**Six-axis high-accuracy industrial arm, floor mounted**

**Who needs it and why**
- Body shops and job shops that cut, weld and measure with lasers, and do light machining.
- They need longer reach than a bench robot and better accuracy than a handling robot.

**Performance**
- Payload 30 kg, with its centre up to 150 mm ahead of the tool face and 100 mm off its axis.
- A further 30 kg of the user's equipment on the arm, near the elbow.
- Reach 2,033 mm to the wrist centre.
- Works all round its base, with no dead sector.
- First three axes at least 110°/s, wrist axes at least 220°/s.
- Repeatability within ±0.06 mm.

**Must fit**
- Tools: ISO 9409-1-100-6-M8.
- Existing floor plates: three seats 120° apart on a 600 mm circle. Each has one 16 mm pin, with an M20 bolt 7.5° to either side of it.
- Existing control cabinet: 400 V three-phase, 7.3 kW average, drives for six brushless servo motors with 24 V brakes. One power cable and one data cable run to the arm.

**Environment**
- Indoor halls, 10 to 50 °C, with cutting dust.
- Wrist to IP65. The rest stays dry.

**Shipping**
- Folded, with everything needed for lifting: at most 1,500 × 1,300 × 2,100 mm and 800 kg.
- Lifted by fork truck, with tines up to 160 × 60 mm that open to 950 mm between centres.

**Service**
- Each axis can be set to zero again in the field after a motor change.
- Oil can be changed without dismantling the arm.

**Business**
- 300 a year.
- Works cost of the arm without cabinet: at most 30,000 dollars.
- Processes and suppliers are open.

# The design

## What the shoulder must hold

The worst static case is the arm stretched level. The wrist centre then lies 2,033 − 350 = 1,683 mm from the shoulder axis A2, and the load's centre about 2.0 m. I estimate 85 kg for the link arm, 115 kg for the arm with its motors and 35 kg for the wrist. These are to be weighed.

9.81 × (30 × 2.0 + 30 × 1.04 + 85 × 0.43 + 115 × 0.85 + 35 × 1.6) ≈ 2,760 N m.

This number decides most of the layout.

## Choices that set the layout

| Question | Chosen | Alternative | Why it loses |
|---|---|---|---|
| Carrying the arm's weight | 27 N m motor on A2, 3,046 N m rated | Spring balance and a 16 N m motor | That motor gives 1,805 N m, so the spring must carry 955 N m. It adds pivots, friction and upkeep |
| Wrist motors | Behind the elbow | At the wrist | Three 7 kg motors move 1.16 m outward and add 239 N m. Under 50 N m of margin is left, and cables enter the wet wrist |
| Main reducers | Cycloidal, under 1 arcminute | Planetary, about 3 arcminutes | 3 arcminutes is 1.8 mm at full reach |
| End stop of the base axis | Loose ring that travels 18° each way | Fixed stop | Two 40 mm wide stops meeting at radius 194 mm cost 12° each way, which leaves a dead sector of 24° |

The elbow lies 850 mm from the shoulder. The wrist lies 820 mm along and 145 mm across from the elbow, so reach is 350 + 850 + √(820² + 145²) = 2,033 mm.

Base and column are ductile iron, because their weight does not load A2. Link arm, arm housing and wrist are aluminium. In iron they would weigh about 2.6 times as much. The 286 N m of spare torque allows only 34 kg more at the elbow, and the link arm and arm housing together would gain more than that.

## Six drives against their loads

Output torque is motor torque × ratio × 0.8. Peak is 2.3 times rated.

| Axis | Motor, ratio | Rated / peak, N m | Static need, N m | Speed, °/s | Motor, rpm |
|---|---|---|---|---|---|
| A1 | 16 N m, 141 | 1,805 / 4,151 | none | 140 | 3,290 |
| A2 | 27 N m, 141 | 3,046 / 7,005 | 2,760 | 126 | 2,961 |
| A3 | 16 N m, 141 | 1,805 / 4,151 | about 650 | 140 | 3,290 |
| A4 | 4.5 N m, 81 | 292 / 671 | 99 from the load | 260 | 3,510 |
| A5 | 4.5 N m, 81 | 292 / 671 | 99 from the load | 245 | 3,308 |
| A6 | 4.5 N m, 61 | 220 / 505 | 29 from the load | 322 | 3,274 |

All motors stay below 3,600 rpm. One main reducer, rated 3,300 N m and 7,800 N m peak, serves A1 to A3. A1 and A3 don't need its full size, but 900 of one type a year serve the cost aim better than two smaller series. The A2 brake holds 32 × 141 = 4,512 N m.

A full-speed lift at full stretch takes 2,760 × 2.2 / 0.8 = 7.6 kW for a moment. I therefore hold A2 to 126°/s.

## Getting three motions through one wrist

Three shafts run inside each other along the arm. Belts drive the outer two and a jaw coupling the inner one. Mitre gears and two belts in the fork carry A5 and A6 on. At peak, a belt pulls 10.35 N m / 25.5 mm = 406 N against its 535 N. The slack side's pull comes on top, so the preload is still to be worked out.

- **Inner shaft.** A 12 mm shaft about 0.9 m long would whirl at about 24.4 / 0.9² = 30 Hz, or 1,800 rpm. A bronze bush inside the A5 shaft cuts the longest span to 0.63 m and lifts this to about 3,690 rpm. The shaft runs at 3,274.
- **Heat.** Over 40 K the aluminium arm outgrows its steel shafts by at most 820 × 11×10⁻⁶ × 40 = 0.36 mm. The outer shaft slides in a spline with 0.8 mm of end play.
- **Screws.** At 24 kN a screw and a friction of 0.15, ten M8 on radius 34 hold 1,220 N m at A5, against 671.

## Cables past a turning column

The A1 motor stands on the axis and blocks the centre. The 42 mm loom therefore lies as a rolling loop in a 48 mm channel between the drum cover and an inner guard. The guard also keeps it off the stop ring. From the column a conduit passes up the hollow link arm into the arm. The wrist has no wiring. A separate tool hose hangs from two holders.

## Pieces and processes at 300 a year

| Pieces | Material | Process and what it asks |
|---|---|---|
| Base frame, rotating column | ductile iron | Sand cast and milled: 1.5° draft, 3 mm stock on machined faces |
| Link arm, arm housing, wrist fork, swivel housing, belt cover | aluminium A356 | The same |
| Drum cover, loom guard, band, band strap | structural steel S355 | Laser cut and rolled. Open seams let the shells spring off sideways |
| Boxes and lids | steel DC01 | Laser cut and bent from one 1.9 mm sheet |
| Hose and gauge brackets, fork pockets | mild steel S235 | Laser cut and bent, or sawn and welded |
| Stop ring; stop dog | wear steel 450 HB; S355 | Laser cut from 19 mm plate |
| Pulleys, shafts, bearing carriers | steel C45 | Turned or sawn, milled, ground where bearings or seals run |
| Tool flange, spline hub | alloy steel 42CrMo4 | Turned, then drilled or broached |
| Input housing, gear cover, fork cap, cover plug | aluminium 6061-T6 | Turned and milled |
| Hose holders, bushes, glands, wear rings | acetal | Milled or turned, without moulds |

Sand patterns suit 300 a year and allow cored hollows. A welded column would need many formed plates and still the same milling. Motors, reducers, bearings, belts, mitre gears and seals are bought.

## Building, zeroing and servicing it

1. Fit stop ring, guard, drum and boxes to the base.
2. Bolt the A1 reducer and stop dog to the column on the bench, then lower the column onto the base.
3. Fit the A1 motor, the A2 reducer and its motor, then the link arm.
4. Build arm and wrist on the bench. The bevel cartridges go in complete.
5. Bolt the arm to the link arm, draw in the harness, fill with oil and set zero.

A1 to A5 have a gauge cartridge over a hardened notch, and A6 has two engraved lines. A1's oil drains through a hose to a valve in the foot.

## Check against the brief

| Target | Verdict |
|---|---|
| Payload 30 kg and 30 kg on the arm | Not shown yet: 2,760 of 3,046 N m at A2 leaves 9 % on estimated masses, and motors give less at 50 °C. Masses and hot torque must be settled; a shortfall needs a larger A2 motor |
| Reach 2,033 mm | Met |
| No dead sector | Met: ±185° |
| Speeds | Met: lowest are 126 and 245°/s. A6 must keep at least 220°/s when it is slowed |
| Repeatability ±0.06 mm | To be tested |
| Tool and floor interfaces | Met: six M8 on a 100 mm circle; three seats on 600 mm, each with a 16 mm pin hole and 22 mm bolt holes 7.5° to either side |
| Cabinet, 7.3 kW average | Connections met; average power to be tested on a duty cycle |
| 10 to 50 °C | Shaft growth met; the rest to be tested |
| Cutting dust | Not met: it gets into the boxes at the base |
| Wrist IP65 | To be tested |
| Folded size | Met: about 1,305 × 1,160 × 1,825 mm |
| Shipping mass 800 kg | Met on estimated masses: about 690 kg with fork pockets |
| Fork tines | Met from the rear: openings 190 × 89 mm, 908 mm between centres. The tool hose hangs before one front opening, so the tips may pass the pockets by only about 70 mm. Balance to be tested |
| Zeroing and oil change | Met: gauges or lines on all six axes; fill plugs and a drain valve for A1, fill and drain plugs for A2 and A3 |
| 30,000 dollars | Not costed: to be worked out before release. Shared reducers, sand patterns and one box sheet serve it |

Trade-offs I accept, except where a change is named. The model doesn't have those changes yet: it still has the buffers and carrying parts that can't stop a full-speed crash, boxes that aren't sealed against dust, and A6 at 322°/s.
- That the buffers bear peak drive torque isn't shown: at A2, 7,005 N m / 0.18 m = 39 kN puts 31 MPa on a 40 mm buffer. They don't bear a crash at full speed and reach. They are renewed after one. An arm that breaks through could strike someone, so before release the buffers and the parts that carry them must be sized anew to stop it at full load, speed and reach, as ISO 10218-1 asks.
- Angles are measured at the motors only, so reducer play stays in the accuracy. One arcminute is 0.6 mm at full reach. Whether that beats a handling robot is to be measured; if not, A1 to A3 need encoders at their outputs.
- The box lids have no gaskets, so the base must stay dry. Cutting dust gets in even then, and metal dust can short the 400 V contacts or the resolver board, so the boxes that hold them must be sealed against it before release. Still to be worked out are a seat for a gasket under each lid, and a closure round the loom and in the end of its sleeve, because the loom's 148 × 60 mm window opens the junction box to the drum.
- The inner wrist shaft runs only about 10 % below its estimated whirling speed. That is too near for an estimate, so A6 must be slowed before release: 220°/s needs only 2,237 rpm.
- The column's thick places may hold shrinkage. The first casting is radiographed where the back meets the shoulder, and at the lower pads. If it shows any, the feeders must change.

design.py (build123d, millimetres) builds the pieces and their assembly, and ends with product, the parts list, where each made piece names the folder of its shop programs. Its other words: bodies: what moves as one, the first standing still; joins: how the copies of a body hold; joints: a tree, each at 0 in the pose drawn; after: joints that move first; lifts_off: kept on by its weight, or free to be pulled out; stops: copies that meet at the end of a range; couples: gears, screws, belts and cables; followers: pushed along until they touch; cables: drawn only; order: each copy with the way it comes from, and how far; show: about six seconds of the product at work; stands: false if it is held, hung or bolted down; mounted: what a wall, door or bench holds; slack: loose by nature, but captive; pushed: stays until it is moved on; yearly: how many are made in a year; spec: the ratings, loads, sizes and flows of such a product; drives: what moves each axis; tools: tool points with their payload; unit: two parts of one bought reducer or screw; tolerances: datums, sizes and fits that matter, by piece. Part 1 of 6:

FILE: design.py
"""Six-axis high-accuracy industrial arm, 30 kg payload, 2033 mm reach, folded for shipping."""

import functools
import math
from bisect import bisect
from collections import namedtuple
from itertools import accumulate

from build123d import *


# ---------------------------------------------------------------- axes
SHOULDER_X, SHOULDER_Z = 350, 815
LINK_LENGTH = 850
ELBOW_OFFSET, ARM_LENGTH = 145, 820
FLANGE_REACH = 170
POSE = {"A1": -30, "A2": -133, "A3": 155.5, "A4": 0, "A5": 90, "A6": 0}  # the controller's angles
LIMITS = {"A1": (-185, 185), "A2": (-135, 35), "A3": (-120, 158), "A4": (-350, 350), "A5": (-119, 119), "A6": (-350, 350)}
MASTERED_AT = {"A1": -25, "A2": -90, "A3": 90}  # where gauge and notch meet; the wrist's meet at 0
SPEEDS = {"A1": 140, "A2": 126, "A3": 140, "A4": 260, "A5": 245, "A6": 322}

# ---------------------------------------------------------------- shop sizes
STOCK = 3  # on the machined faces of castings
DRAFT = math.tan(math.radians(1.5))
CORE_EDGE = 4  # the bevel on a round core's edge
LEAD_IN = 0.5
PLAY = 0.02  # comes off the radius of a pilot or shaft
WIDE_PLAY = 0.04  # the same on pilots over 100 across
GRIP = 0.005  # on the radius of a bearing's seats, and on both the shaft and the bore of a pressed hub
SHRINK = 0.025  # on the radius of the A4 tube, under its pulley and its hub
GLUE = 0.01  # on the radius of a sliding seat that gets retaining compound
END_GAP = 0.5  # a shaft ends so far short of the hub that its end screw draws on
SLIT = 1.2
SHEET, STRAP, STRAP_BEND = 1.9, 6.35, 10
CLINCH_HOLE, STANDOFF_HOLE, SET_SCREW_L, WASHER_T, TERMINAL_T = 5.4, 4.2, 5, 0.6, 1.7
PITCH = {3: 0.5, 4: 0.7, 5: 0.8, 6: 1, 8: 1.25, 10: 1.5, 12: 1.75, 14: 2, 16: 2}
TAP_DRILL = {3: 2.5, 4: 3.3, 5: 4.2, 6: 5, 8: 6.8, 10: 8.5, 12: 10.2, 14: 12, 16: 14}
CLEAR = {3: 3.4, 4: 4.5, 5: 5.5, 6: 6.6, 8: 9, 10: 11, 12: 13.5, 14: 15.5, 16: 17.5}
HEAD = {3: (5.5, 2.5), 4: (7, 3), 5: (8.5, 4), 6: (10, 5), 8: (13, 6), 10: (16, 8), 12: (18, 10), 14: (21, 12), 16: (24, 14)}  # ISO 4762: head, key
BUTTON = {4: (7.6, 2.2, 2.5), 6: (10.5, 3.3, 4)}  # ISO 7380: head, height, key
POINT = 0.5 / math.tan(math.radians(59))  # a drill's point, per mm of diameter
BEARINGS = {"6001": (12, 28, 8), "6004": (20, 42, 12), "6005": (25, 47, 12), "6805": (25, 37, 7), "6816": (80, 100, 10), "6908": (40, 62, 12)}
BEARING_CLASSES = {"6908": " C4"}  # the A4 tube, shrunk in under its seat, takes up the extra clearance
NEEDLES = {"HK1216": (12, 18, 16), "HK2016": (20, 26, 16)}
CUP_SEATS = {size: outside / 2 - 2 * GRIP for size, (_, outside, _) in NEEDLES.items()}  # ground to N6
SEALS = {15: (24, 7), 25: (33, 6), 37: (52, 7), 40: (62, 7)}  # DIN 3760 A, by the shaft: outside, width
END_WASHERS = {5: (18, 2), 8: (28, 3)}  # ISO 7094: outside, thickness
LOCK_WASHERS = {4: 8, 5: 10, 6: 11}  # DIN 6798 A: outside
PLAIN_WASHER = (8.4, 16, 1.6)  # ISO 7089 M8
SHIM, SHIMS = 0.5, {12: 18, 20: 28}  # DIN 988, picked to set each mitre pair's backlash
SCREW_PLUGS = {16: (1.5, 12, 21, 8), 10: (1, 8, 14, 5)}  # DIN 908: pitch, length, collar, key

# ---------------------------------------------------------------- zero gauges: a dial gauge on a cartridge pushes its pin into a hardened notch
NOTCH_D, NOTCH_L, NOTCH_PROUD, NOTCH_DEEP = 6, 10, 2, 1.2
GAUGE_THREAD, GAUGE_PIN, GAUGE_GAP, GAUGE_BOSS_R = 10, 2, 1, 11
GAUGE_LENGTHS = {"A1": 62, "A2": 18, "A3": 18, "A4": 18, "A5": 30}
LINK_GAUGE_ANGLES, A4_GAUGE_R, A5_GAUGE_R = {"A2": 120, "A3": 45}, 81.5, 63
ZERO_LINE_W, ZERO_LINE_DEEP = 0.8, 0.4  # A6 has two lines instead

# ---------------------------------------------------------------- main reducers A1 to A3; z runs from the case's seat to the output
MAIN_RATIO = 141
CASE_R, CASE_T, CASE_BODY_R = 168, 20, 126
CASE_PILOT_R, CASE_PILOT_L = 130, 20
CASE_CORD, CASE_GROOVE = 3, 2.5  # the O-ring in the pilot
CASE_CIRCLE, CASE_SCREWS = 156, 24
OUTPUT_Z, OUTPUT_T, OUTPUT_R, OUTPUT_PILOT_R, OUTPUT_PILOT_L = 147, 25, 123, 45, 6
CLUSTER_R, CLUSTER_STEP, CLUSTER_BIG_R, CLUSTER_BIG_STEP = 112, 13, 87, 19
RACE_R, RACE_W, RACE_ZS = (90, 112), 22, (8, 88)  # the two angular-contact bearings
PIN_RING_R, DISC_ZS, DISC_T, CRANK_CIRCLE, PLANET_R, PLANET_Z = 105, (33, 60), 25, 58, 39, (118, 134)
FLOOR_T = 20  # what the output screws clamp
OIL_ROOM, MOTOR_SEAT = 35, 53  # behind the case's seat
SEAT_Y = -68  # of the A2 and A3 reducers
A1_SEAT_Z = 502

# ---------------------------------------------------------------- servo motors with the usual flange patterns
Motor = namedtuple("Motor", "side length pilot pilot_l cord circle screw screw_l flange shaft shaft_l key plug_turn torque brake kg end_screw plug slot", defaults=(23, 0))
LARGE_MOTOR = Motor(186, 245, 180, 5, 2, 215, 12, 30, 14, 32, 52, 10, -90, 27, 32, 30, 10, plug=40)
MIDDLE_MOTOR = Motor(155, 290, 130, 5, 2, 165, 10, 30, 14, 32, 52, 10, 0, 16, 18, 21, 10)
WRIST_MOTOR = Motor(116, 180, 95, 3.5, 0, 130, 8, 25, 10, 24, 50, 8, 0, 4.5, 5, 7, 8, slot=2.5)  # it slides so far each way to tension its belt
SHAFT_COLLAR, STUB_D, STUB_L = 6, 14, 23  # what a hub is drawn against; the short shaft of the A6 motor
MOTOR_SEAL_D = 37  # a main motor stands in its reducer's oil, and has a lip seal on its shaft's collar
SOCKETS, SOCKET_H, SOCKET_L, PLUG_L = ((-16, 22), (18, 84)), 34, 14.5, 36  # resolver and power: across the motor, and from its rear

# ---------------------------------------------------------------- base frame, drum and boxes
FOOT_H, FOOT_R, FOOT_WAIST_R, FOOT_SEAT_HALF = 35, 331, 292, 15
FOOT_PAD_H, FOOT_SEAT_Z, FOOT_SEAT_W, FOOT_SEAT_L = 5, 23, 46, 124
FOOT_CIRCLE, FOOT_BOLT_HALF, FOOT_BOLT_D, FOOT_PIN_D = 300, 7.5, 22, 16
BASE_TOP = A1_SEAT_Z - OUTPUT_Z
BASE_WALL, BASE_CONE_R, BASE_NECK_R = 22, 226, 148
COLLAR_Z, TONGUE_X, TONGUE_HALF = 62, -362, 120
DRUM_R, DRUM_TOP, DRUM_SCREW_ANGLES = 268, 365, (60, 100, 140, 220)
BAND_R, BAND_LOW, BAND_JOINT, BAND_SCREW_Z, BAND_SCREW_ANGLES = 281, 345, 203, 438, (-77, -5, 67, 135)
BOX_X, LID_DEPTH = -235, 16
Case = namedtuple("Case", "width height depth")
JUNCTION_BOX, DATA_BOX, COLUMN_BOX = Case(284, 288, 150), Case(152, 152, 90), Case(212, 100, 76)
DATA_BOX_Z, COLUMN_BOX_X, COLUMN_BOX_Z = 215, -248, 554
BOARD_W, BOARD_H, BOARD_T, BOARD_HOLES, STANDOFF = 130, 130, 1.6, (120, 120), 10
BOARD_HOLE_D, BOARD_PORT_D = 3.2, 28
BOARD_INLET, BOARD_PLUGS = (-57, 26), [(41, 25 - 15 * k) for k in range(6)]  # the data plug, and one plug for each resolver
GAUGE_R, GAUGE_Z, GAUGE_WEB = 295, 430, (-336, 76)
POST_W, POST_XY, POST_PITCH, POST_DOWEL = 38.1, (-322, 32), 20, (6, 16)  # it carries the A1 notch on the casting, right through the junction box
DRAIN_ANGLE, DRAIN_Z, DRAIN_HOSE = 19, 17, 12  # the A1 oil runs off through a hose to a valve in the foot
# the trailing stop of A1: the column's dog drags the ring's arm against one of two buffers
STOP_PLATE, STOP_HALF, STOP_RING_R, STOP_ARM_R, STOP_BUFFER_R, STOP_TRAVEL = 19.05, 20, 141, 212, 164, 18
DOG_ANGLE, DOG_R, DOG_WIDTH, DOG_EAR, DOG_DOWEL, DOG_DOWEL_X = -90, 193, 160, 30, (6, 24), 28
DOG_DOWEL_HOLE = 6.1  # the dowels are tight in the column, and the dog slips over both
# the loop in the drum rolls in the channel between guard and drum, and its lower run lies on the base's collar
LOOM_D, LOOM_R, LOOM_HIGH, CLIP_AXIS, CLIP_REACH, CLIP_T = 42, 243, 424, 23.8, 32.5, 2.2
LOOM_LOW, LOW_CLIP_ANGLE = COLLAR_Z + LOOM_D / 2, 211
GUARD_R, GUARD_LOW, GUARD_TOP, GUARD_LAND = 218, 74, 382, 100
POWER_LEADS, RESOLVER_LEAD, EARTH_LEAD = {"A1": 12, "A2": 14, "A3": 12, "A4": 9, "A5": 9, "A6": 9}, 6, 4  # together 54 % of the loom's section

# ---------------------------------------------------------------- rotating column
PLATE_R, PLATE_LOW, PLATE_TOP = 306, 478, 497
SKIRT_LOW, SKIRT_T = 388, 10
COLUMN_WALL = 16
SHOULDER_R, SHOULDER_FAR, SHOULDER_RIM, SHOULDER_RIBS = 184, 56, 18, 8
# height, rear, widest at, half width, front, half width near the front
COLUMN_ROWS = [(488, -264, 0, 268, 268, 120), (498, -248, 0, 246, 262, 112), (516, -242, 0, 229, 274, 102), (550, -238, 0, 213, 308, 84), (610, -232, 0, 196, 372, 62),
               (700, -205, 5, 172, 440, 48), (800, -150, 35, 142, 450, 44), (900, -60, 110, 106, 440, 44), (1005, 90, 250, 58, 420, 40)]
BACK_LINE = [(-250, 598), (-80, 750), (90, 897), (210, 970), (330, 992), (480, 930)]  # the sloping back
WELL_REAR, WELL_FRONT, WELL_HALF = -172, 104, 88  # the opening for the A1 motor
PAD_X, PAD_Y, PAD_Z, PAD_W, PAD_H = 65, 228, (604, 666), 40, 106  # for the fork pockets
HOSE_HOLE, HOSE_END = (99, 663, 56), 200  # x, z and diameter; the y at which the thin hose ends
RISER_X, RISER_D = -208, 52  # where the harness comes up through the plate
BOX_PAD_T, BOX_POCKET, BOX_POCKET_DROP = 20, (98, 72), 5  # the pad for the column box is cored out from inside to this wall
FEED_W, FEED_Y, FEED_TOP = 48, 140, 620  # the rib through which a pad feeds the seat of the A1 reducer as it freezes
BUFFER_R, BUFFER_Y, BUFFER_D, BUFFER_H = 202, -127, 40, 30  # they bear the drives' peak torque; after a crash at full speed they are renewed
POCKET_W, POCKET_H, POCKET_L, POCKET_Y, POCKET_Z = 203.2, 101.6, 240, 454, 711
POCKET_PLATE, GUSSET, GUSSET_X = 12.7, 9.53, 36

# ---------------------------------------------------------------- link arm; x runs from A2 to A3
LINK_PARTING, LINK_INNER, COLLAR_Y, COLLAR_R = -226, -170, -108, 139
LINK_FLOOR = SEAT_Y - OUTPUT_Z - FLOOR_T
RECESS_R, RECESS_FLAT, RECESS_EYE_R, POCKET_R = 123, 112, 68, 130
LINK_WALL = 12
LINK_STATIONS = (150, 280, 420, 560, 680)
# y, radius at A2, radius at A3, half widths at the stations
LINK_ROWS = [(-170, 124, 120, 116, 106, 98, 91, 93), (-178, 134, 130, 129, 121, 112, 105, 107), (-196, 141, 139, 137, 130, 120, 112, 114), (-226, 143, 141, 139, 132, 122, 114, 116),
             (-275, 139, 138, 133, 126, 117, 109, 111), (-322, 135, 135, 122, 111, 103, 97, 101), (-372, 131, 131, 104, 88, 81, 78, 84)]
LINK_FACE = [(-160, -262), (-120, -277), (-60, -305), (0, -329), (70, -351), (150, -363), (300, -367), (500, -367), (640, -363), (715, -352), (765, -325), (810, -297), (880, -283), (1000, -270)]
LINK_PADS, LINK_PAD_Y, LINK_PAD_HOLES = (216, 638), -371, 30
LINK_GLAND_Y = (-320, -303)
CAM_R, CAM_FROM, CAM_TO, CAM_Y, CAM_HOLES = 181, -150, -84, (-166, -200), (-92, -96, -143)
LUG_R = 216  # the lugs that strike the buffers

# ---------------------------------------------------------------- arm; x runs along A4, z = 0 is A3
ARM_REAR, ARM_FRONT, ARM_SIDE, NECK_R, NECK_PILOT_R = -240, 410, -70, 91, 60
ARM_WALL, END_WALL = 11, 16
# x, near, far, bottom, top, y of the keel, fullness above and below
ARM_ROWS = [(-243, -92, 74, -68, 226, -10, 3.6, 6), (-200, -96, 84, -80, 231, -20, 3.0, 5), (-165, -100, 90, -105, 233, -36, 2.8, 3.6), (-110, -100, 94, -150, 237, -52, 2.8, 2.8),
            (-50, -100, 96, -177, 239, -58, 2.8, 2.4), (10, -100, 96, -183, 237, -58, 2.7, 2.4), (80, -100, 94, -167, 234, -58, 2.5, 2.3), (150, -98, 92, -116, 233, -52, 2.3, 2.2),
            (230, -94, 91, -36, 234, -34, 2.1, 2.1), (300, -91, 91, 32, 235, -10, 2, 2), (345, -91, 91, 53, 236, 0, 2, 2), (413, -91, 91, 54, 236, 0, 2, 2)]
ARM_BOSS_R, DISH_R = 180, 112
MOTOR_STEP, BELT_CENTRES = 32, 145  # the A4 motor stands further forward, beside the A6 motor
ARM_RIBS, ARM_RIB_TOP, ARM_RIB_HALF = (-190, 192), 245, 62
ACCESS = (-179, 139, 50)  # x, z, diameter of the hole at the belts
ENTRY_X, ENTRY_Z, EXIT_Y = 246, 82, 88  # the harness's way through the arm
ARM_EYE = (6, -204)
TAIL_BEARING_X = -153

# ---------------------------------------------------------------- wrist; the fork's x = 0 is the wrist centre
INPUT_HOUSING_L = 38
# flange radius and ends, body radius and ends, output radius and face, screw circles, ratio, kg
Gearbox = namedtuple("Gearbox", "flange_r flange body_r body output_r output_z case_circle case_count output_circle output_count output_screw ratio kg")
A4_GEARBOX = Gearbox(88, (0, 55), NECK_PILOT_R, (-5, 55), 62, 64, 78, 12, 33, 8, 8, 81, 9.5)
A5_GEARBOX = Gearbox(76, (-10, 0), 54, (-10, 34), 46, 45, 66, 12, 34, 10, 8, 81, 3.8)
A6_GEARBOX = Gearbox(72, (0, 23), 56, (-30, 23), 48, 44, 65, 16, 24, 8, 8, 61, 4.6)
FORK_REAR = ARM_FRONT + INPUT_HOUSING_L + A4_GEARBOX.output_z - ARM_LENGTH
FORK_WALL = 22  # at the A4 reducer
CHEEK_R, CHEEK_REAR, CHEEK_CORNER, CHEEK_Y, CHEEK_RIM = 66, -304, 40, -98, 19
GEAR_CHEEK_R, GEAR_CHEEK_Y, SLOT_HALF, SLOT_X = 78, 91, 77, -128
BELT_FLOOR, CHAMBER_R, CHEEK_BOSS_R, CHEEK_BOSS_Y = -82, 45, 59, -62
# x, near, far, bottom, top, y of the keel, fullness above and below
FORK_ROWS = [(-311, -70, 72, -72, 72, 0, 2.1, 2.1), (-280, -80, 73, -72, 72, 0, 2.6, 2.6), (-200, -90, 76, -72, 72, 0, 3.2, 3.2), (-130, -92, 86, -73, 73, 0, 4.5, 4.5),
             (-70, -92, 93, -75, 75, 20, 7, 7), (0, -92, 93.5, -77, 77, 40, 9, 9)]
COVER_TOP, COVER_WALL, GASKET, GASKET_GAP = -129, 6, 0.5, 0.4
COVER_ROW, COVER_XS, COVER_END, COVER_SCREW_Y, COVER_SINK = 57, (-232, -163, -94, -25), (-293, 30), -110, 12.5
COVER_PLUG_X, COVER_PLUG_D = -65, 44
SWIVEL_R, SWIVEL_NOSE, SWIVEL_NEAR, SWIVEL_FAR, SWIVEL_BARREL_R = 75, 100, -60, 74, 70
SWIVEL_WALL = 16  # at the A5 reducer
FORK_PLUG_XS, FORK_PLUG_Y, FORK_PLUG_Z = (-262, -205), -20, -68
A5_BUFFER_D, A5_BUFFER_H, A5_BUFFER_REACH, A5_OVERRUN = 25, 15, 86, 2  # the swivel housing meets them so far along A6, and so many degrees past its range
FLANGE_CIRCLE, FLANGE_PILOT_D, FLANGE_BORE_D, FLANGE_PIN_D = 100, 125, 63, 8  # ISO 9409-1-100-6-M8

# ---------------------------------------------------------------- wrist drive: HTD 5M belts and mitre gears
BELT_PITCH, BELT_W, PULLEY_TEETH = 5, 15, 32
GROOVE_D, GROOVE_FLARE, TOOTH_TIP_R = 3.175, 6, 0.48  # ISO 13050 H5M
PULLEY_PITCH_R = BELT_PITCH * PULLEY_TEETH / math.tau
PULLEY_R, GROOVE_CIRCLE, RIM_R, RIM_T = 24.9, 24.3, 28, 1.5
TAIL_TEETH_X, TAIL_TEETH_W = -207, 17  # of the A5 belt; the A4 belt lies MOTOR_STEP further on
BEVEL_X = {"A5": -251.5, "A6": -180.5}  # where the cross shafts meet A4
BELT_BACK, WRIST_BELTS = PULLEY_PITCH_R + 1.1, {"A5": 665, "A6": 525}
IDLER_SPOTS, IDLER_R, IDLER_THROW = {"A6": (-136, 26.85), "A5": (-104, 27.07)}, 16, 4  # each wrist belt has an eccentric roller on a screw of its own
BEVEL_MODULE, BEVEL_TEETH, BEVEL_FACE, BEVEL_FRONT, BEVEL_BACK, BACKLASH = 2, 20, 8, 16.5, 36, 0.06  # front and back from the apex, the back with its shim
WRIST_TEETH_W, FLAT = 16, 1
BELT_STEP = RIM_T + WRIST_TEETH_W  # from the A6 belt out to the A5 belt
A4_SHAFT_D, A5_SHAFT_D, SHAFT_D, SEAL_SEAT_D = 31, 20, 12, 15
SPLINE_D, SPLINE_MODULE, SPLINE_TEETH, SPLINE_L, SPLINE_HUB_L = 30, 1.25, 22, 16, 40  # DIN 5480; the A4 tube slides in it as the arm warms
COUPLING_R, COUPLING_HUB_L, COUPLING_GAP, COUPLING_Z = 16, 11, 10, 4  # the jaw coupling of A6; z from the motor's flange
BUSH_D, BUSH_L, BUSH_DEEP = 15, 12, 140
BUSH_WAY_D, BUSH_WAY_DEEP = 25.4 * 19 / 32, BUSH_DEEP - BUSH_L - 2  # the drilled way along which the bush slides to its seat
END_PLAY = 0.8  # between what two housings locate

# ---------------------------------------------------------------- hoses and their holders
CONDUIT_D, HOSE_D = 50, 65
HOLDER_R, HOLDER_BACK, HOLDER_T, HOLDER_BORE = 58, 62, 36, 84
GLAND_R, GLAND_CIRCLE = 37, 31
CLAMP_X, CLAMP_Y, CLAMP_Z, CLAMP_L = -10, -293, 545, 44


# ================================================================ helpers
HERE, OVER = Location(), Rot(180, 0, 0)


def polar(r, degrees):
    return r * math.cos(math.radians(degrees)), r * math.sin(math.radians(degrees))


def circle_of(r, count, start=0.0):
    return [polar(r, start + 360 * k / count) for k in range(count)]


def aim(origin, way):
    """The place at origin that looks along way; its x is the piece's x (or y, if it looks along x)."""
    way = Vector(way).normalized()
    return Plane(origin, x_dir=(0, 1, 0) if abs(way.X) > 0.99 else Vector(1, 0, 0) - way * way.X, z_dir=way).location


def rear(x, y=0.0, z=0.0):
    """The place at x that looks toward -x, upright."""
    return Plane((x, y, z), x_dir=(0, -1, 0), z_dir=(-1, 0, 0)).location


def radial(r, degrees, z):
    """The place on a cylinder about z that looks outward."""
    return Rot(0, 0, degrees) * Pos(r, 0, z) * Rot(0, 90, 0)


def side(y, x=0.0, z=0.0):
    """The place at y that looks toward -y, with the piece's x and z as its x and y."""
    return Plane((x, y, z), x_dir=(1, 0, 0), z_dir=(0, -1, 0)).location


def outline(corners):
    """A face from corners (a, b); (a, b, radius) is rounded."""
    face = Face(Wire.make_polygon([c[:2] for c in corners]))
    for corner in corners:
        if len(corner) > 2 and corner[2]:
            face = face.fillet_2d(corner[2], [min(face.vertices(), key=lambda v: (Vector(v) - Vector(*corner[:2])).length)])
    return face if face.normal_at().Z > 0 else -face


def spun(corners, at=HERE, degrees=360):
    """The solid that the outline (radius, height) gives about the z of a place."""
    return at * Solid.revolve(Plane.XZ.location * outline(corners), degrees, Axis.Z)


def rod(r, low, high, at=HERE, r_high=None):
    return spun([(0, low), (r, low), (r if r_high is None else r_high, high), (0, high)], at)


def prism(corners, low, high, at=HERE):
    return at * Solid.extrude(Pos(0, 0, low) * outline(corners), (0, 0, high - low))


def oblong(width, height, radius, x=0.0, y=0.0):
    return [(x + i * width / 2, y + j * height / 2, radius) for i, j in ((-1, -1), (1, -1), (1, 1), (-1, 1))]


def tapered(levels, at=HERE):
    """A drafted body through outlines: (height, corners), ..."""
    return at * Solid.make_loft([(Pos(0, 0, h) * outline(corners)).outer_wire() for h, corners in levels], ruled=True)


def boss(width, height, radius, low, high, at=HERE, slope=DRAFT):
    """An oblong boss, width x height at high, that grows toward low."""
    tall = abs(high - low)
    foot = outline(oblong(width + 2 * tall * slope, height + 2 * tall * slope, radius + tall * slope))
    return at * Pos(0, 0, low) * (HERE if high > low else OVER) * Solid.extrude_taper(foot, (0, 0, tall), math.degrees(math.atan(slope)))


def seam(shape, *bodies):
    """The edges of shape along which the skins of all these bodies meet."""
    return [e for e in shape.edges() if all(b.shells()[0].distance_to(e @ t) < 0.01 for b in bodies for t in (0.3, 0.7))]


def even(rows, count):
    """Rows at even steps, on curves that pass through the given ones and never overshoot them."""
    steps = [math.hypot(b[0] - a[0], max(abs(v - u) for u, v in zip(a[1:], b[1:]))) for a, b in zip(rows, rows[1:])]
    rates = [[(v - u) / h for u, v in zip(a, b)] for a, b, h in zip(rows, rows[1:], steps)]
    slopes = [rates[0], *([2 * p * q / (p + q) if p * q > 0 else 0 for p, q in zip(a, b)] for a, b in zip(rates, rates[1:])), rates[-1]]
    out = []
    for i in range(count):
        s, k = i * sum(steps) / (count - 1), 0
        while k < len(steps) - 1 and s > steps[k]:
            s, k = s - steps[k], k + 1
        t, h = s / steps[k], steps[k]
        out.append([(1 + 2 * t) * (1 - t) ** 2 * a + t * (1 - t) ** 2 * h * p + t * t * (3 - 2 * t) * b + t * t * (t - 1) * h * q for a, b, p, q in zip(rows[k], rows[k + 1], slopes[k], slopes[k + 1])])
    return out


def oval(x, near, far, low, high, keel, above, below, mid=0.0):
    """A section across x, widest at height mid, from which both halves lean in by the draft."""
    edges = []
    for rise, power, peak in ((high - mid, above, 0), (low - mid, below, keel)):
        lean, fine = DRAFT * abs(rise), []
        for k in range(401):
            turn = k * math.pi / 400
            up = abs(math.sin(turn)) ** (2 / power) if 0 < k < 400 else 0
            half = far - peak if k < 200 else peak - near
            fine.append(Vector(x, peak + (half - lean * up) * math.copysign(abs(math.cos(turn)) ** (2 / power), math.cos(turn)), mid + rise * up))
        run = [0, *accumulate((b - a).length for a, b in zip(fine, fine[1:]))]
        spots = [(bisect(run, s := run[-1] * k / 16) - 1, s) for k in range(1, 16)]
        points = [fine[0], *(fine[i] + (fine[i + 1] - fine[i]) * ((s - run[i]) / (run[i + 1] - run[i])) for i, s in spots), fine[-1]]
        ways = [Vector(0, -lean, way * rise).normalized() * (run[-1] / 16) for way in (1, -1)]
        edges.append(Edge.make_spline(points, ways, parameters=list(range(17)), scale=False))
    return Wire(edges)


def flowing(rows, mid=0.0, count=20):
    return Solid.make_loft([oval(*row, mid) for row in even(rows, count)])


def under(curve, rest, reach=400.0):
    """All that lies between a curve (x, z) and the corners that close it, right across y."""
    points = [Vector(x, -reach, z) for x, z in curve]
    corners = [points[-1], *(Vector(x, -reach, z) for x, z in rest), points[0]]
    return Solid.extrude(Face(Wire([Edge.make_spline(points), *(Edge.make_line(a, b) for a, b in zip(corners, corners[1:]))])), (0, 2 * reach, 0))


# ================================================================ machined features; each stands at a place whose z looks out of the metal
Drilled = namedtuple("Drilled", "at d depth thread tapped pitch reamed", defaults=(0, 0, 0, False))
Spot = namedtuple("Spot", "at d top")  # a counterbore or spot face, from top down to the place
Ring = namedtuple("Ring", "at inner outer top mouth", defaults=(0,))  # milled between two radii; a lead-in at height mouth
Flat = namedtuple("Flat", "at corners top")  # milled inside an outline
Screws = namedtuple("Screws", "places size length grip locked", defaults=(False,))  # places: where the heads bear; grip: from there to the tapped face


def tapped(at, size, deep, through=False, pitch=0):
    pitch, core = pitch or PITCH[size], size - pitch if pitch else TAP_DRILL[size]
    return Drilled(at, core, deep + (3.6 if through else 2.5) * pitch, size, deep + (2 * pitch if through else 0), pitch)


def moved(screws, by):
    return screws._replace(places=[by * at for at in screws.places])


def within(frame, screws):
    return moved(screws, frame.inverse())


def clearances(screws, start=0.0, thick=None):
    return [Drilled(at * Pos(0, 0, -start), CLEAR[screws.size], (thick or screws.grip - start) + 0.5) for at in screws.places]


def counterbores(screws, top, d=None):
    return [Spot(at, d or HEAD[screws.size][0] + (1 if screws.size < 10 else 2), top) for at in screws.places]


def threads(screws, through=0.0):
    """The tapped holes for a set of screws: blind, or through a wall of this thickness."""
    deep = through or screws.length - screws.grip + 1.5 * PITCH[screws.size]
    return [tapped(at * Pos(0, 0, -screws.grip), screws.size, deep, bool(through)) for at in screws.places]


def end_screw(at, size, length):
    """The screw whose washer draws a hub, which ends at this place, on to its shaft."""
    thick = END_WASHERS[size][1]
    return Screws([at * Pos(0, 0, thick)], size, length, thick + END_GAP, True)


def earth_screw(at, sheet=0.0):
    """It holds a terminal and a serrated washer on this place."""
    return Screws([at * Pos(0, 0, WASHER_T + TERMINAL_T)], 5, 12, WASHER_T + TERMINAL_T + sheet)


def dowel_holes(places, d, deep):
    return [Drilled(at, d, deep + 1, reamed=True) for at in places]


def notch_hole(at):
    """The notch's groove runs along the x of its place."""
    return Drilled(at, NOTCH_D, NOTCH_L - NOTCH_PROUD + 1, reamed=True)


def over_notch(notch, axis):
    """Where the cartridge stands when it is over its notch."""
    return notch * Pos(0, 0, NOTCH_PROUD + GAUGE_GAP + GAUGE_PIN + GAUGE_LENGTHS[axis])


def gauge_hole(at, wall):
    return tapped(at, GAUGE_THREAD, wall, True, 1)


def zero_line(r, low, high):
    return Flat(radial(r - ZERO_LINE_DEEP, 0, (low + high) / 2), oblong(high - low + 2, ZERO_LINE_W, 0), 1)


def nut_places(screws):
    """Where self-clinching nuts stand, behind the sheet that the screws enter."""
    return [at * Pos(0, 0, -screws.grip - SHEET) * OVER for at in screws.places]


def nut_holes(screws):
    return [Drilled(at * Pos(0, 0, -screws.grip), CLINCH_HOLE, SHEET + 0.5) for at in screws.places]


def cutter(cut):
    if isinstance(cut, Drilled):
        mouth = [(cut.thread / 2, -cut.tapped), (cut.thread / 2, 2)] if cut.thread else [(cut.d / 2, 2)]
        core = [(cut.d / 2, -cut.depth)] * (cut.depth > cut.tapped) + [(cut.d / 2, -cut.tapped)] * bool(cut.thread)
        return spun([(0, 2), (0, -cut.depth - POINT * cut.d), *core, *mouth], cut.at)
    if isinstance(cut, Spot):
        return rod(cut.d / 2, 0, cut.top, cut.at)
    if isinstance(cut, Flat):
        return prism(cut.corners, 0, cut.top, cut.at)
    wall = [(cut.outer, cut.mouth - LEAD_IN), (cut.outer + 2 * LEAD_IN, cut.mouth + LEAD_IN), (cut.outer, cut.mouth + LEAD_IN)] if cut.mouth else []
    return spun([(cut.inner, 0), (cut.outer, 0), *wall, (cut.outer, cut.top), (cut.inner, cut.top)], cut.at)


def seat(at, r, deep, inner=0.0):
    """A bore with a lead-in, deep below the face at this place."""
    return Ring(at * Pos(0, 0, -deep), inner, r, deep + 1, deep)


def faced(at, r, inner=0.0, top=STOCK + 1):
    return Ring(at, inner, r, top)


def machined(blank, cuts, cores=()):
    with BuildPart() as piece:
        add(blank)
        for core in cores:
            add(core, mode=Mode.SUBTRACT)
        for kind in (Flat, Ring, Spot, Drilled):
            if tools := [cutter(cut) for cut in cuts if isinstance(cut, kind)]:
                add(tools, mode=Mode.SUBTRACT)
    return piece.part


def turned(profile):
    """A piece about z from its half section (radius, height); (radius, height, c) has a chamfer."""
    with BuildPart() as piece:
        with BuildSketch(Plane.XZ):
            add(outline(chamfered(profile)))
        revolve(axis=Axis.Z)
    return piece.part


def chamfered(profile):
    out = []
    for before, corner, after in zip(profile[-1:] + profile, profile, profile[1:] + profile[:1]):
        here = Vector(*corner[:2])
        out += [tuple(here + (Vector(*other[:2]) - here).normalized() * corner[2])[:2] for other in (before, after)] if len(corner) > 2 else [corner]
    return out


def sleeve(inner, outer, low, high):
    return turned([(inner, low), (outer, low), (outer, high), (inner, high)])


def slit(reach, low, high, width=SLIT):
    """A saw cut from the axis toward +y."""
    return prism(oblong(width, reach, 0, 0, reach / 2), low, high)


def flatted(d, low, high, flat=FLAT):
    """A round of diameter d along z with a flat toward +x."""
    with BuildPart() as piece:
        with BuildSketch(Plane.XY.offset(low)):
            Circle(d / 2)
            with Locations((d / 2 - flat, 0)):
                Rectangle(d, d, align=(Align.MIN, Align.CENTER), mode=Mode.SUBTRACT)
        extrude(amount=high - low)
    return piece.part


# ================================================================ where the links and the units stand
BASE = Rot(0, 0, POSE["A1"])  # the column stands square to the product's frame
LINK = Pos(SHOULDER_X, 0, SHOULDER_Z) * Rot(0, POSE["A2"], 0)
ARM = LINK * Pos(LINK_LENGTH, 0, 0) * Rot(0, POSE["A3"], 0)
FORK = ARM * Pos(ARM_LENGTH, 0, ELBOW_OFFSET)
SWIVEL = FORK * Rot(0, POSE["A5"], 0)

WAIST = Pos(0, 0, A1_SEAT_Z) * OVER  # the A1 reducer, in the base or the column
SHOULDER, ELBOW = side(SEAT_Y, SHOULDER_X, SHOULDER_Z), side(SEAT_Y)  # the A2 case in the column, the A3 case in the arm
LINK_EYES = (side(SEAT_Y) * Rot(0, 0, 180), side(SEAT_Y, LINK_LENGTH))  # their outputs in the link arm
BEHIND = Pos(0, 0, -MOTOR_SEAT)
A1_MOTOR, A2_MOTOR, A3_MOTOR = WAIST * BEHIND * Rot(0, 0, 90), SHOULDER * BEHIND, ELBOW * BEHIND * Rot(0, 0, -90)
ALONG = Plane((0, 0, 0), x_dir=(0, -1, 0), z_dir=(1, 0, 0)).location  # z along the link's x; flats and set screws look toward -y
A4_LINE = Pos(0, 0, ELBOW_OFFSET) * ALONG
WRIST_MOTORS = {"A4": Pos(ARM_REAR + MOTOR_STEP, BELT_CENTRES, 0) * A4_LINE * Rot(0, 0, 180), "A5": Pos(ARM_REAR, 0, ELBOW_OFFSET - BELT_CENTRES) * ALONG * Rot(0, 0, 90),
                "A6": Pos(ARM_REAR, 0, 0) * A4_LINE * Rot(0, 0, 180)}
A4_UNIT = A4_LINE * Pos(0, 0, ARM_FRONT + INPUT_HOUSING_L)  # in the arm
A4_IN_FORK = ALONG * Pos(0, 0, FORK_REAR - A4_GEARBOX.output_z)
A5_UNIT = side(GEAR_CHEEK_Y)  # in the fork or the swivel housing
A6_UNIT = ALONG * Pos(0, 0, SWIVEL_NOSE)  # in the swivel housing


# ================================================================ standard parts
@functools.cache
def make_cap_screw(d, length):
    """ISO 4762."""
    head, key = HEAD[d]
    with BuildPart() as screw:
        add(turned([(0, -length), (d / 2, -length, 0.1 * d), (d / 2, 0), (head / 2, 0), (head / 2, d, 0.08 * d), (0, d)]))
        with BuildSketch(Plane.XY.offset(d)):
            RegularPolygon(key / 2, 6, major_radius=False)
        extrude(amount=-0.55 * d, mode=Mode.SUBTRACT)
    return screw.part


@functools.cache
def make_button_screw(d, length):
    """ISO 7380."""
    head, height, key = BUTTON[d]
    with BuildPart() as screw:
        add(spun([(0, -length), (0.4 * d, -length), (d / 2, 0.1 * d - length), (d / 2, 0), (head / 2, 0), (head / 2, 0.15 * height), (0.36 * head, height, 0.6 * height), (0, height)]))
        with BuildSketch(Plane.XY.offset(height)):
            RegularPolygon(key / 2, 6, major_radius=False)
        extrude(amount=-0.6 * height, mode=Mode.SUBTRACT)
    return screw.part


@functools.cache
def make_set_screw():
    """ISO 4026 M5."""
    with BuildPart() as screw:
        add(turned([(0, -SET_SCREW_L), (2.5, -SET_SCREW_L, 0.6), (2.5, 0), (0, 0)]))
        with BuildSketch():
            RegularPolygon(1.25, 6, major_radius=False)
        extrude(amount=-2, mode=Mode.SUBTRACT)
    return screw.part


@functools.cache
def make_lock_nut(d):
    """ISO 7040."""
    key, metal, height = {5: (8, 4.7, 6.2), 6: (10, 5.2, 7)}[d]
    with BuildPart() as nut:
        with BuildSketch():
            RegularPolygon(key / 2, 6, major_radius=False)
        extrude(amount=metal)
        add(rod(0.47 * key, metal, height, r_high=0.4 * key))
        add(rod(d / 2, 0, height), mode=Mode.SUBTRACT)
    return nut.part


@functools.cache
def make_clinch_nut():
    """Self-clinching, M4."""
    return turned([(2, -0.9), (CLINCH_HOLE / 2, -0.9), (CLINCH_HOLE / 2, 0), (3.95, 0), (3.95, 2), (2, 2)])


@functools.cache
def make_earth_stud():
    """Self-clinching, M5."""
    return turned([(0, 0), (2.5, 0), (2.5, 12, 0.6), (0, 12)])


@functools.cache
def make_lock_washer(d):
    """DIN 6798 A, as pressed flat; its teeth bite through the coating."""
    with BuildPart() as washer:
        with BuildSketch():
            Circle(LOCK_WASHERS[d] / 2)
            Circle(d / 2 + 0.15, mode=Mode.SUBTRACT)
            with PolarLocations(LOCK_WASHERS[d] / 2, 12):
                Rectangle(0.48 * d, 0.5, mode=Mode.SUBTRACT)
        extrude(amount=WASHER_T)
    return washer.part


@functools.cache
def make_washer(bore, outside, thick):
    return sleeve(bore / 2, outside / 2, 0, thick)


@functools.cache
def make_dowel(d, length):
    """ISO 2338."""
    return turned([(0, 0), (d / 2, 0, 0.1 * d), (d / 2, length, 0.1 * d), (0, length)])


@functools.cache
def make_ring_terminal():
    """For M5 and 6 mm2; the wire leaves along x."""
    with BuildPart() as terminal:
        add(prism(oblong(16.5, 9.5, 4.5, 3.5), 0, TERMINAL_T))
        add(rod(2.75, 10.25, 18.25, aim((0, 0, 2.75), (1, 0, 0))))
        add(rod(2.65, 0, 2), mode=Mode.SUBTRACT)
    return terminal.part


@functools.cache
def make_o_ring(bore, cord):
    with BuildPart() as ring:
        Torus((bore + cord) / 2, cord / 2)
    return ring.part


def make_grommet():
    """For a 25 mm hole in 2 mm sheet, which lies under z = 0."""
    return turned([(9.5, -4), (15.5, -4, 0.8), (15.5, -2), (12.5, -2), (12.5, 0), (15.5, 0), (15.5, 2, 0.8), (9.5, 2)])


@functools.cache
def make_loom_clip():
    """DIN 3016, rubber lined; the screw stands at the origin and the loom runs along y."""
    axis = side(0, -CLIP_REACH, CLIP_AXIS)
    with BuildPart() as clip:
        add(prism([(-CLIP_REACH, -7.5), (7.5, -7.5, 6), (7.5, 7.5, 6), (-CLIP_REACH, 7.5)], 0, CLIP_T))
        add(rod(CLIP_AXIS - 0.1, -7.5, 7.5, axis))
        add([rod(LOOM_D / 2, -8, 8, axis), rod(3.2, -1, 3)], mode=Mode.SUBTRACT)
    return clip.part


def make_shaft_bush():
    """ISO 2795, sintered bronze, as pressed in."""
    return turned([(SHAFT_D / 2 + 0.025, 0, 0.3), (BUSH_D / 2 + 0.015, 0, 0.3), (BUSH_D / 2 + 0.015, BUSH_L, 0.3), (SHAFT_D / 2 + 0.025, BUSH_L, 0.3)])


@functools.cache
def make_idler_hub():
    """The eccentric, with the bearing's inner race, and a socket for the key that turns and holds it."""
    with BuildPart() as hub:
        add(turned([(0, 0), (12, 0), (12, 1.3), (10, 1.3), (10, BELT_STEP - 0.2), (11, BELT_STEP - 0.2), (11, BELT_STEP), (0, BELT_STEP)]))
        add(rod(3.1, 0, BELT_STEP, Pos(-IDLER_THROW, 0, 0)), mode=Mode.SUBTRACT)
        with BuildSketch(Pos(5.5, 0, BELT_STEP)):
            RegularPolygon(2.5, 6, major_radius=False)
        extrude(amount=-6, mode=Mode.SUBTRACT)
    return hub.part


@functools.cache
def make_idler_roller():
    return turned([(10.03, 1.5), (IDLER_R, 1.5, 0.3), (IDLER_R, BELT_STEP - 0.3, 0.2), (10.03, BELT_STEP - 0.3)])


@functools.cache
def make_needle_bearing(size):
    """Cup, needles and both seals, as pressed in."""
    bore, outside, width = NEEDLES[size]
    return turned([(bore / 2 + 0.015, 0, 0.5), (outside / 2, 0, 0.6), (outside / 2, width, 0.6), (bore / 2 + 0.015, width, 0.5)])


def sectors(inner, outer, low, high, degrees, *middles):
    return [spun([(inner, low), (outer, low), (outer, high), (inner, high)], Rot(0, 0, middle - degrees / 2), degrees) for middle in middles]


def make_coupling_hub(bore):
    """A slit hub with two jaws; its clamp screw is drawn as a part of it"""
    head = aim((5, 11.5, COUPLING_HUB_L / 2), (1, 0, 0))
    with BuildPart() as hub:
        add(turned([(bore / 2, 0, 0.4), (COUPLING_R, 0, 0.4), (COUPLING_R, COUPLING_HUB_L), (bore / 2, COUPLING_HUB_L, 0.4)]))
        add(sectors(9.5, COUPLING_R, COUPLING_HUB_L, COUPLING_HUB_L + COUPLING_GAP - 1, 50, 0, 180))
        add([slit(COUPLING_R, 0, COUPLING_HUB_L), rod(3.9, 0, 12, head)], mode=Mode.SUBTRACT)
        add([rod(2, -7, 0, head), rod(3.5, 0, 4, head)])
    return hub.part

def make_coupling_spider():
    with BuildPart() as spider:
        add(sleeve(STUB_D / 2 + 0.3, 9.3, 0, COUPLING_GAP))
        add(sectors(9, COUPLING_R - 0.5, 0, COUPLING_GAP, 40, 45, 135, 225, 315))
    return spider.part


@functools.cache
def make_inner_ring(size):
    bore, outside, width = BEARINGS[size]
    r = bore / 2 + 0.16 * (outside - bore)
    return turned([(bore / 2, 0, 0.3), (r, 0), (r, width), (bore / 2, width, 0.3)])


@functools.cache
def make_outer_ring(size):
    """With its balls, cage and seals."""
    bore, outside, width = BEARINGS[size]
    inner = bore / 2 + 0.16 * (outside - bore) + 0.03
    land = outside / 2 - 0.16 * (outside - bore)
    return turned([(inner, 0.3), (land, 0.3), (land, 0), (outside / 2, 0, 0.3), (outside / 2, width, 0.3), (land, width), (land, width - 0.3), (inner, width - 0.3)])


@functools.cache
def make_shaft_seal(shaft):
    """DIN 3760 A; its open side, toward +z, faces the grease."""
    outside, width = SEALS[shaft]
    r, k = shaft / 2, (outside - shaft) / 22
    return turned([(r + 2 * k, 0), (outside / 2, 0), (outside / 2, width), (r + 9 * k, width), (r + 9 * k, 2), (r + 4 * k, 2), (r + 3 * k, width - 1), (r + 0.5 * k, width - 1), (r, width - 2.5)])


@functools.cache
def make_screw_plug(d):
    """DIN 908."""
    _, length, collar, key = SCREW_PLUGS[d]
    with BuildPart() as plug:
        add(turned([(0, -length), (d / 2, -length, 1), (d / 2, 0), (collar / 2, 0), (collar / 2, 3, 0.5), (0, 3)]))
        with BuildSketch(Plane.XY.offset(3)):
            RegularPolygon(key / 2, 6, major_radius=False)
        extrude(amount=0.5 - key, mode=Mode.SUBTRACT)
    return plug.part


def make_hose_nipple():
    """M12 x 1.5, for the drain hose."""
    with BuildPart() as nipple:
        add(turned([(0, -10), (6, -10, 1), (6, 0), (4.2, 0), (4.2, 26, 0.6), (0, 26)]))
        with BuildSketch():
            RegularPolygon(8.5, 6, major_radius=False)
        extrude(amount=6)
        add(rod(3, -10, 26), mode=Mode.SUBTRACT)
    return nipple.part


def make_drain_valve():
    """M16 x 1.5, with a tail for the drain hose and a screw cap."""
    with BuildPart() as valve:
        add(turned([(0, -30), (4.2, -30, 0.6), (4.2, -12), (8, -12, 1), (8, 6), (9, 6), (9, 20, 1.5), (0, 20)]))
        with BuildSketch():
            RegularPolygon(9.5, 6, major_radius=False)
        extrude(amount=6)
        add(rod(3, -30, 12), mode=Mode.SUBTRACT)
    return valve.part


@functools.cache
def make_buffer(d, height, stud):
    """A stop buffer on a stud."""
    return spun([(0, -2 * stud), (stud / 2, -2 * stud), (stud / 2, 0), (d / 2, 0), (d / 2, height, 3), (0, height)])


def gauge_thread(length):
    return min(length, 30)


@functools.cache
def make_gauge_cartridge(length):
    """The sprung zeroing pin, drawn back in its sleeve, under a screw cap."""
    r, plain = GAUGE_THREAD / 2, [(4.3, -length), (4.3, -gauge_thread(length))] * (length > gauge_thread(length))
    with BuildPart() as cartridge:
        add(turned([(0, -length - GAUGE_PIN), (1.5, 1.5 - length - GAUGE_PIN), (1.5, -length), *plain, (r, -gauge_thread(length), 0.5), (r, 0), (6, 0), (6, 18, 1.5), (0, 18)]))
        with BuildSketch():
            RegularPolygon(6.5, 6, major_radius=False)
        extrude(amount=5)
    return cartridge.part


ZERO_NOTCH = [(0, -NOTCH_L), (NOTCH_D / 2 + 3 * GRIP, -NOTCH_L, 0.3), (NOTCH_D / 2 + 3 * GRIP, 0), (0, 0)]


@functools.cache
def make_zero_notch():
    """Hardened and ground; its top is z = 0."""
    with BuildPart() as notch:
        add(turned(ZERO_NOTCH))
        with BuildSketch(Plane.YZ):
            Polygon((0, -NOTCH_DEEP), (NOTCH_DEEP, 0), (-NOTCH_DEEP, 0), align=None)
        extrude(amount=NOTCH_D, both=True, mode=Mode.SUBTRACT)
    return notch.part


@functools.cache
def make_air_elbow():
    """A brass elbow on an M12 stud, for a 12 mm hose."""
    with BuildPart() as elbow:
        add(rod(6, -6, 0))
        with BuildSketch():
            RegularPolygon(9.5, 6, major_radius=False)
        extrude(amount=22)
        add(spun([(0, 0), (8, 0), (8, 14), (10, 14), (10, 26, 1), (0, 26)], aim((0, 0, 12), (0, 1, 0))))
    return elbow.part


@functools.cache
def make_standoff():
    """Self-clinching, M3."""
    return sleeve(1.5, STANDOFF_HOLE / 2, 0, STANDOFF)


def make_access_cap():
    """Two barbed ribs hold it in its hole."""
    r = ACCESS[2] / 2 + 0.25
    ribs = [corner for z in (-8, -4.5) for corner in ((r - 0.7, z), (r + 0.1, z + 2), (r + 0.1, z + 2.5), (r - 0.7, z + 2.5))]
    return spun([(r - 2.5, -8), *ribs, (r - 0.7, 0), (r + 3, 0), (r + 3, 3, 1.5), (0, 3), (0, 0.5), (r - 2.5, 0.5)])


Socket = namedtuple("Socket", "width length height pitch")  # a heavy-duty panel socket, and the pitch of its screws
MOTOR_SOCKET, DATA_SOCKET = Socket(43, 140, 32, (32, 130)), Socket(43, 80, 28, (32, 70))


def socket_screws(socket):
    return Screws([Pos(x, y, 4) for x, y, _ in oblong(*socket.pitch, 0)], 4, 10, 4, True)


def make_socket(socket):
    # Its insert has more contacts than are drawn
    with BuildPart() as housing:
        add(prism(oblong(socket.width, socket.length, 4), 0, 4))
        add(prism(oblong(socket.width, socket.length - 22, 4), 4, socket.height))
        add(prism(oblong(socket.width - 8, socket.length - 30, 2), 12, socket.height), mode=Mode.SUBTRACT)
        with BuildSketch(Plane.XY.offset(12)):
            with GridLocations(14, 14, 2, (socket.length - 36) // 14):
                Circle(2)
        extrude(amount=12)
        for way in (1, -1):  # the locking levers
            add(prism([(-8, 10, 3), (8, 10, 3), (8, 34), (26, 40, 3), (24, 48, 3), (-8, 40, 3)], socket.width / 2, socket.width / 2 + 2, Plane((0, 0, 0), x_dir=(0, way, 0), z_dir=(way, 0, 0)).location))
    return machined(housing.part, clearances(socket_screws(socket)))


# ================================================================ servo motors; z = 0 is the flange's face, the shaft points to +z
def motor_screws(motor, at=HERE):
    """Their thread lock also seals them where they reach the oil. On slots they have washers."""
    grip = motor.flange + PLAIN_WASHER[2] * bool(motor.slot)
    return Screws([at * Pos(x, y, -grip) * OVER for x, y in circle_of(motor.circle / 2, 4, 45)], motor.screw, motor.screw_l, grip, True)


def plug_sizes(motor):
    """The threads of the resolver socket and of the power socket."""
    return 23, motor.plug


def socket_length(size):
    return size / 2 + SOCKET_L


def motor_sockets(motor):
    """The mouths of the resolver socket and of the power socket."""
    return [Pos(x, motor.side / 2 + SOCKET_H, back - motor.length) * Rot(0, motor.plug_turn, 0) * Pos(0, 0, socket_length(size)) for (x, back), size in zip(SOCKETS, plug_sizes(motor))]


def motor_rooms(motor):
    """The bore's radius, and where the windings, the rear bearing and the brake begin."""
    return motor.side / 2 - 9, -motor.flange - 14, -0.6 * motor.length, -0.6 * motor.length - 16


def motor_ring(motor):
    """The bore and the cord of the O-ring in the pilot."""
    return motor.pilot - 1.5 * motor.cord, motor.cord


def motor_seal(motor):
    """Where the shaft seal stands, flush with the pilot."""
    return Pos(0, 0, motor.pilot_l - SEALS[MOTOR_SEAL_D][1])


def ring_groove(ring, z):
    bore, cord = ring
    return sleeve(bore / 2, bore / 2 + cord, z - 0.675 * cord, z + 0.675 * cord)


@functools.cache
def make_motor_case(motor):
    half, notch = motor.side / 2, motor.circle / 2 / math.sqrt(2) - (PLAIN_WASHER[1] / 2 + motor.slot if motor.slot else HEAD[motor.screw][0] / 2 + 1)
    bore, front, back, brake = motor_rooms(motor)
    corner = [(half, notch - 4, 3), (half - 4, notch), (notch, notch, HEAD[motor.screw][0] / 2), (notch, half - 4), (notch - 4, half, 3)]
    ribbed = [(*tuple((Rot(0, 0, turn) * Pos(*c[:2])).position)[:2], *c[2:]) for turn in (0, 90, 180, 270) for c in corner]
    with BuildPart() as case:
        add(prism(oblong(motor.side, motor.side, 0.12 * motor.side), -motor.flange, 0))
        add(prism(ribbed, -motor.length, -motor.flange))
        chamfer(case.faces().sort_by(Axis.Z)[0].edges(), 2)
        add(turned([(0, 0), (motor.pilot / 2 - WIDE_PLAY, 0), (motor.pilot / 2 - WIDE_PLAY, motor.pilot_l, LEAD_IN), (0, motor.pilot_l)]))
        if motor.cord:
            outside, width = SEALS[MOTOR_SEAL_D]
            add([ring_groove(motor_ring(motor), motor.pilot_l / 2), rod(outside / 2, 0, width, motor_seal(motor))], mode=Mode.SUBTRACT)
        add(spun([(0, -motor.length), (26, -motor.length), (24, -motor.length - 15, 3), (0, -motor.length - 15)]))  # the cap over the release shaft
        for z in (-motor.flange - 14, 40 - motor.length):  # the seams of the end shields
            add(prism(oblong(motor.side + 2, motor.side + 2, 0), z, z + 1.5) - prism(oblong(motor.side - 2, motor.side - 2, 0), z, z + 1.5), mode=Mode.SUBTRACT)
        for mouth, (x, behind), size in zip(motor_sockets(motor), SOCKETS, plug_sizes(motor)):
            foot, r = aim((x, half - 2, behind - motor.length), (0, 1, 0)), size / 2 + 0.5
            add(prism(oblong(size + 5, size + 5, 4), 0, 8, foot))
            add(spun([(0, 0), (r, 0), (r, SOCKET_H + r + 3, 8), (0, SOCKET_H + r + 3)], foot))
            add(rod(size / 2, -socket_length(size), 0, mouth))
        race = motor.shaft / 2 + 12
        add(spun([(0, 6), (motor.shaft / 2 + 3, 6), (motor.shaft / 2 + 3, front + 12), (race, front + 12), (race, front), (bore, front), (bore, back), (race, back), (race, back - 12),
                  (race - 4, back - 12), (race - 4, brake), (bore, brake), (bore, 6 - motor.length), (0, 6 - motor.length)]), mode=Mode.SUBTRACT)
    screws, d = motor_screws(motor), CLEAR[motor.screw]
    return machined(case.part, [window(at, d + 2 * motor.slot, d, d / 2 - 0.1, screws.grip) for at in screws.places] if motor.slot else clearances(screws))


@functools.cache
def make_motor_stator(motor):
    """Laminations and windings."""
    bore, front, back, _ = motor_rooms(motor)
    gap = 0.6 * bore + 0.6
    return turned([(gap, front - 14), (gap + 3, front - 14), (gap + 3, front - 2, 3), (bore - 4, front - 2, 3), (bore - 4, front - 14), (bore, front - 14), (bore, back + 14),
                   (bore - 4, back + 14), (bore - 4, back + 2, 3), (gap + 3, back + 2, 3), (gap + 3, back + 14), (gap, back + 14)])


def shaft_key(motor, play=0.0):
    """DIN 6885."""
    return prism(oblong(motor.shaft / 2 + 0.3 * motor.key + 10 * play, motor.key + play, 0, motor.shaft / 4 + 0.15 * motor.key + 5 * play), SHAFT_COLLAR * (not play), motor.shaft_l - 2)


@functools.cache
def make_motor_rotor(motor, stub=False):
    """Magnets and shaft: keyed and tapped, or a plain stub for a coupling."""
    bore, front, back, _ = motor_rooms(motor)
    r, end = motor.shaft / 2 - PLAY, 10 - motor.length
    collar, seat_r, tip = (COUPLING_Z, STUB_D / 2 - GRIP, STUB_L) if stub else (SHAFT_COLLAR, motor.shaft / 2, motor.shaft_l)
    land = MOTOR_SEAL_D / 2 if motor.cord else r + 2.5
    with BuildPart() as rotor:
        add(turned([(0, end), (r, end), (r, back), (r + 3, back), (r + 3, back + 14), (0.6 * bore, back + 14), (0.6 * bore, front - 14), (r + 3, front - 14), (r + 3, front), (r, front),
                    (r, front + 13), (land, front + 13), (land, collar), (seat_r, collar), (seat_r, tip, LEAD_IN), (0, tip)]))
        if not stub:
            add(shaft_key(motor))
            add(sockets_for(hub_screw(motor)), mode=Mode.SUBTRACT)
    return rotor.part


def hub_screw(motor):
    """It clamps the pulley, or the reducer's pinion, against the shaft's collar, so that the key carries only a crash. The hubs are H7 on k6."""
    if motor is WRIST_MOTOR:
        return end_screw(Pos(0, 0, motor.shaft_l + END_GAP), motor.end_screw, 20)
    head = MOTOR_SEAT + PLANET_Z[1] - motor.end_screw - 1
    return Screws([Pos(0, 0, head)], motor.end_screw, 140, head - motor.shaft_l, True)


@functools.cache
def make_motor_bearing(motor):
    return sleeve(motor.shaft / 2, motor.shaft / 2 + 12, 0, 12)


@functools.cache
def make_motor_brake(motor):
    """Magnet body, armature and friction disc; it holds when the 24 V is off."""
    bore, _, _, z = motor_rooms(motor)
    r = motor.shaft / 2 + 0.5
    return turned([(r, z), (bore, z), (bore, z - 18), (bore - 6, z - 18), (bore - 6, z - 27), (r, z - 27)])


@functools.cache
def make_motor_resolver(motor):
    r = motor.shaft / 2 + 0.5
    return sleeve(r, r + 14, 6 - motor.length, 24 - motor.length)


@functools.cache
def make_motor_plug(size):
    """Keyed; its nut screws on to the socket."""
    r = size / 2
    return turned([(r, -10), (r + 2.5, -10, 1), (r + 2.5, 6, 1), (r + 0.5, 6), (r + 0.5, PLUG_L - 12), (r - 2.5, PLUG_L - 10), (r - 2.5, PLUG_L, 1), (0, PLUG_L), (0, 0), (r, 0)])


def motor_seat(motor, at, wall, room=0.0):
    """The pilot bore and the tapped holes for a motor."""
    return [seat(at * OVER, motor.pilot / 2 + room, wall + 1, motor.pilot / 2 - 16), *threads(motor_screws(motor, at), wall)]


def deep_motor_seat(motor, at, wall):
    """The same, bored from the reducer's side."""
    r = motor.pilot / 2
    return [seat(at * Pos(0, 0, wall), r, wall + STOCK + 1, r - 16), seat(at * OVER, r, 1, r - 16), *threads(motor_screws(motor, at), wall)]


def oil_plugs(motor, at, ways=(1, -1)):
    """Fill and drain, beside a main motor."""
    return [at * Pos(0, way * (motor.side / 2 + 15), 0) * OVER for way in ways]


# ================================================================ main reducers: two-stage cycloidal, in oil
CLUSTERS = (0, 120, 240)
CASE_BOLTS = Screws([Pos(x, y, CASE_T) for x, y in circle_of(CASE_CIRCLE, CASE_SCREWS, 180 / CASE_SCREWS)], 10, 40, CASE_T)
OUTPUT_BOLTS = Screws([Pos(*polar(CLUSTER_R, a + k * CLUSTER_STEP / 2), OUTPUT_Z + FLOOR_T) for a in CLUSTERS for k in range(-5, 6, 2)], 10, 40, FLOOR_T)
OUTPUT_BIG_BOLTS = Screws([Pos(*polar(CLUSTER_BIG_R, a + k * CLUSTER_BIG_STEP / 2), OUTPUT_Z + FLOOR_T) for a in CLUSTERS for k in (-1, 1)], 14, 40, FLOOR_T)
CASE_RING = (2 * (CASE_PILOT_R - CASE_GROOVE), CASE_CORD)
DOWEL_D, DOWEL_ANGLE = 12, 60
OUTPUT_DOWEL = Pos(*polar(CLUSTER_R, DOWEL_ANGLE), OUTPUT_Z)
CASE_NOTCH = Pos(CASE_CIRCLE, 0, CASE_T + CASE_BOLTS.size)  # on a pad between two screw heads
OUTPUT_DRAIN = Pos(0, 0, OUTPUT_Z + OUTPUT_PILOT_L)
CRANKS = [Pos(x, y) for x, y in circle_of(CRANK_CIRCLE, 3, 60)]


def sockets_for(screws):
    """Tapped holes in a bought unit."""
    return [rod(hole.thread / 2, -hole.tapped, 0, hole.at) for hole in threads(screws)]


@functools.cache
def make_reducer_case():
    pins, top = (RACE_ZS[0] + RACE_W, RACE_ZS[1]), OUTPUT_Z - OUTPUT_T - 2
    body = turned([(RACE_R[1], -CASE_PILOT_L), (CASE_PILOT_R - WIDE_PLAY, -CASE_PILOT_L, 1), (CASE_PILOT_R - WIDE_PLAY, 0), (CASE_R, 0, 1), (CASE_R, CASE_T, 1), (CASE_BODY_R, CASE_T), (CASE_BODY_R, top, 1),
                   (RACE_R[1], top), (RACE_R[1], pins[1]), (PIN_RING_R, pins[1]), (PIN_RING_R, pins[0]), (RACE_R[1], pins[0])])
    pad = prism(oblong(20, 14, 3), -CASE_BOLTS.size, 0, CASE_NOTCH)
    return machined(body + pad, [*clearances(CASE_BOLTS), notch_hole(CASE_NOTCH)], [ring_groove(CASE_RING, -CASE_PILOT_L / 2)])


def diamond_pin():
    """It clocks the link on its pilot, and leaves the distance between the two free."""
    r = DOWEL_D / 2
    return rod(r - PLAY, 0, 10, OUTPUT_DOWEL) & prism([(0.7 * r, 0), (0, 1.6 * r), (-0.7 * r, 0), (0, -1.6 * r)], 0, 10, OUTPUT_DOWEL * Rot(0, 0, DOWEL_ANGLE))
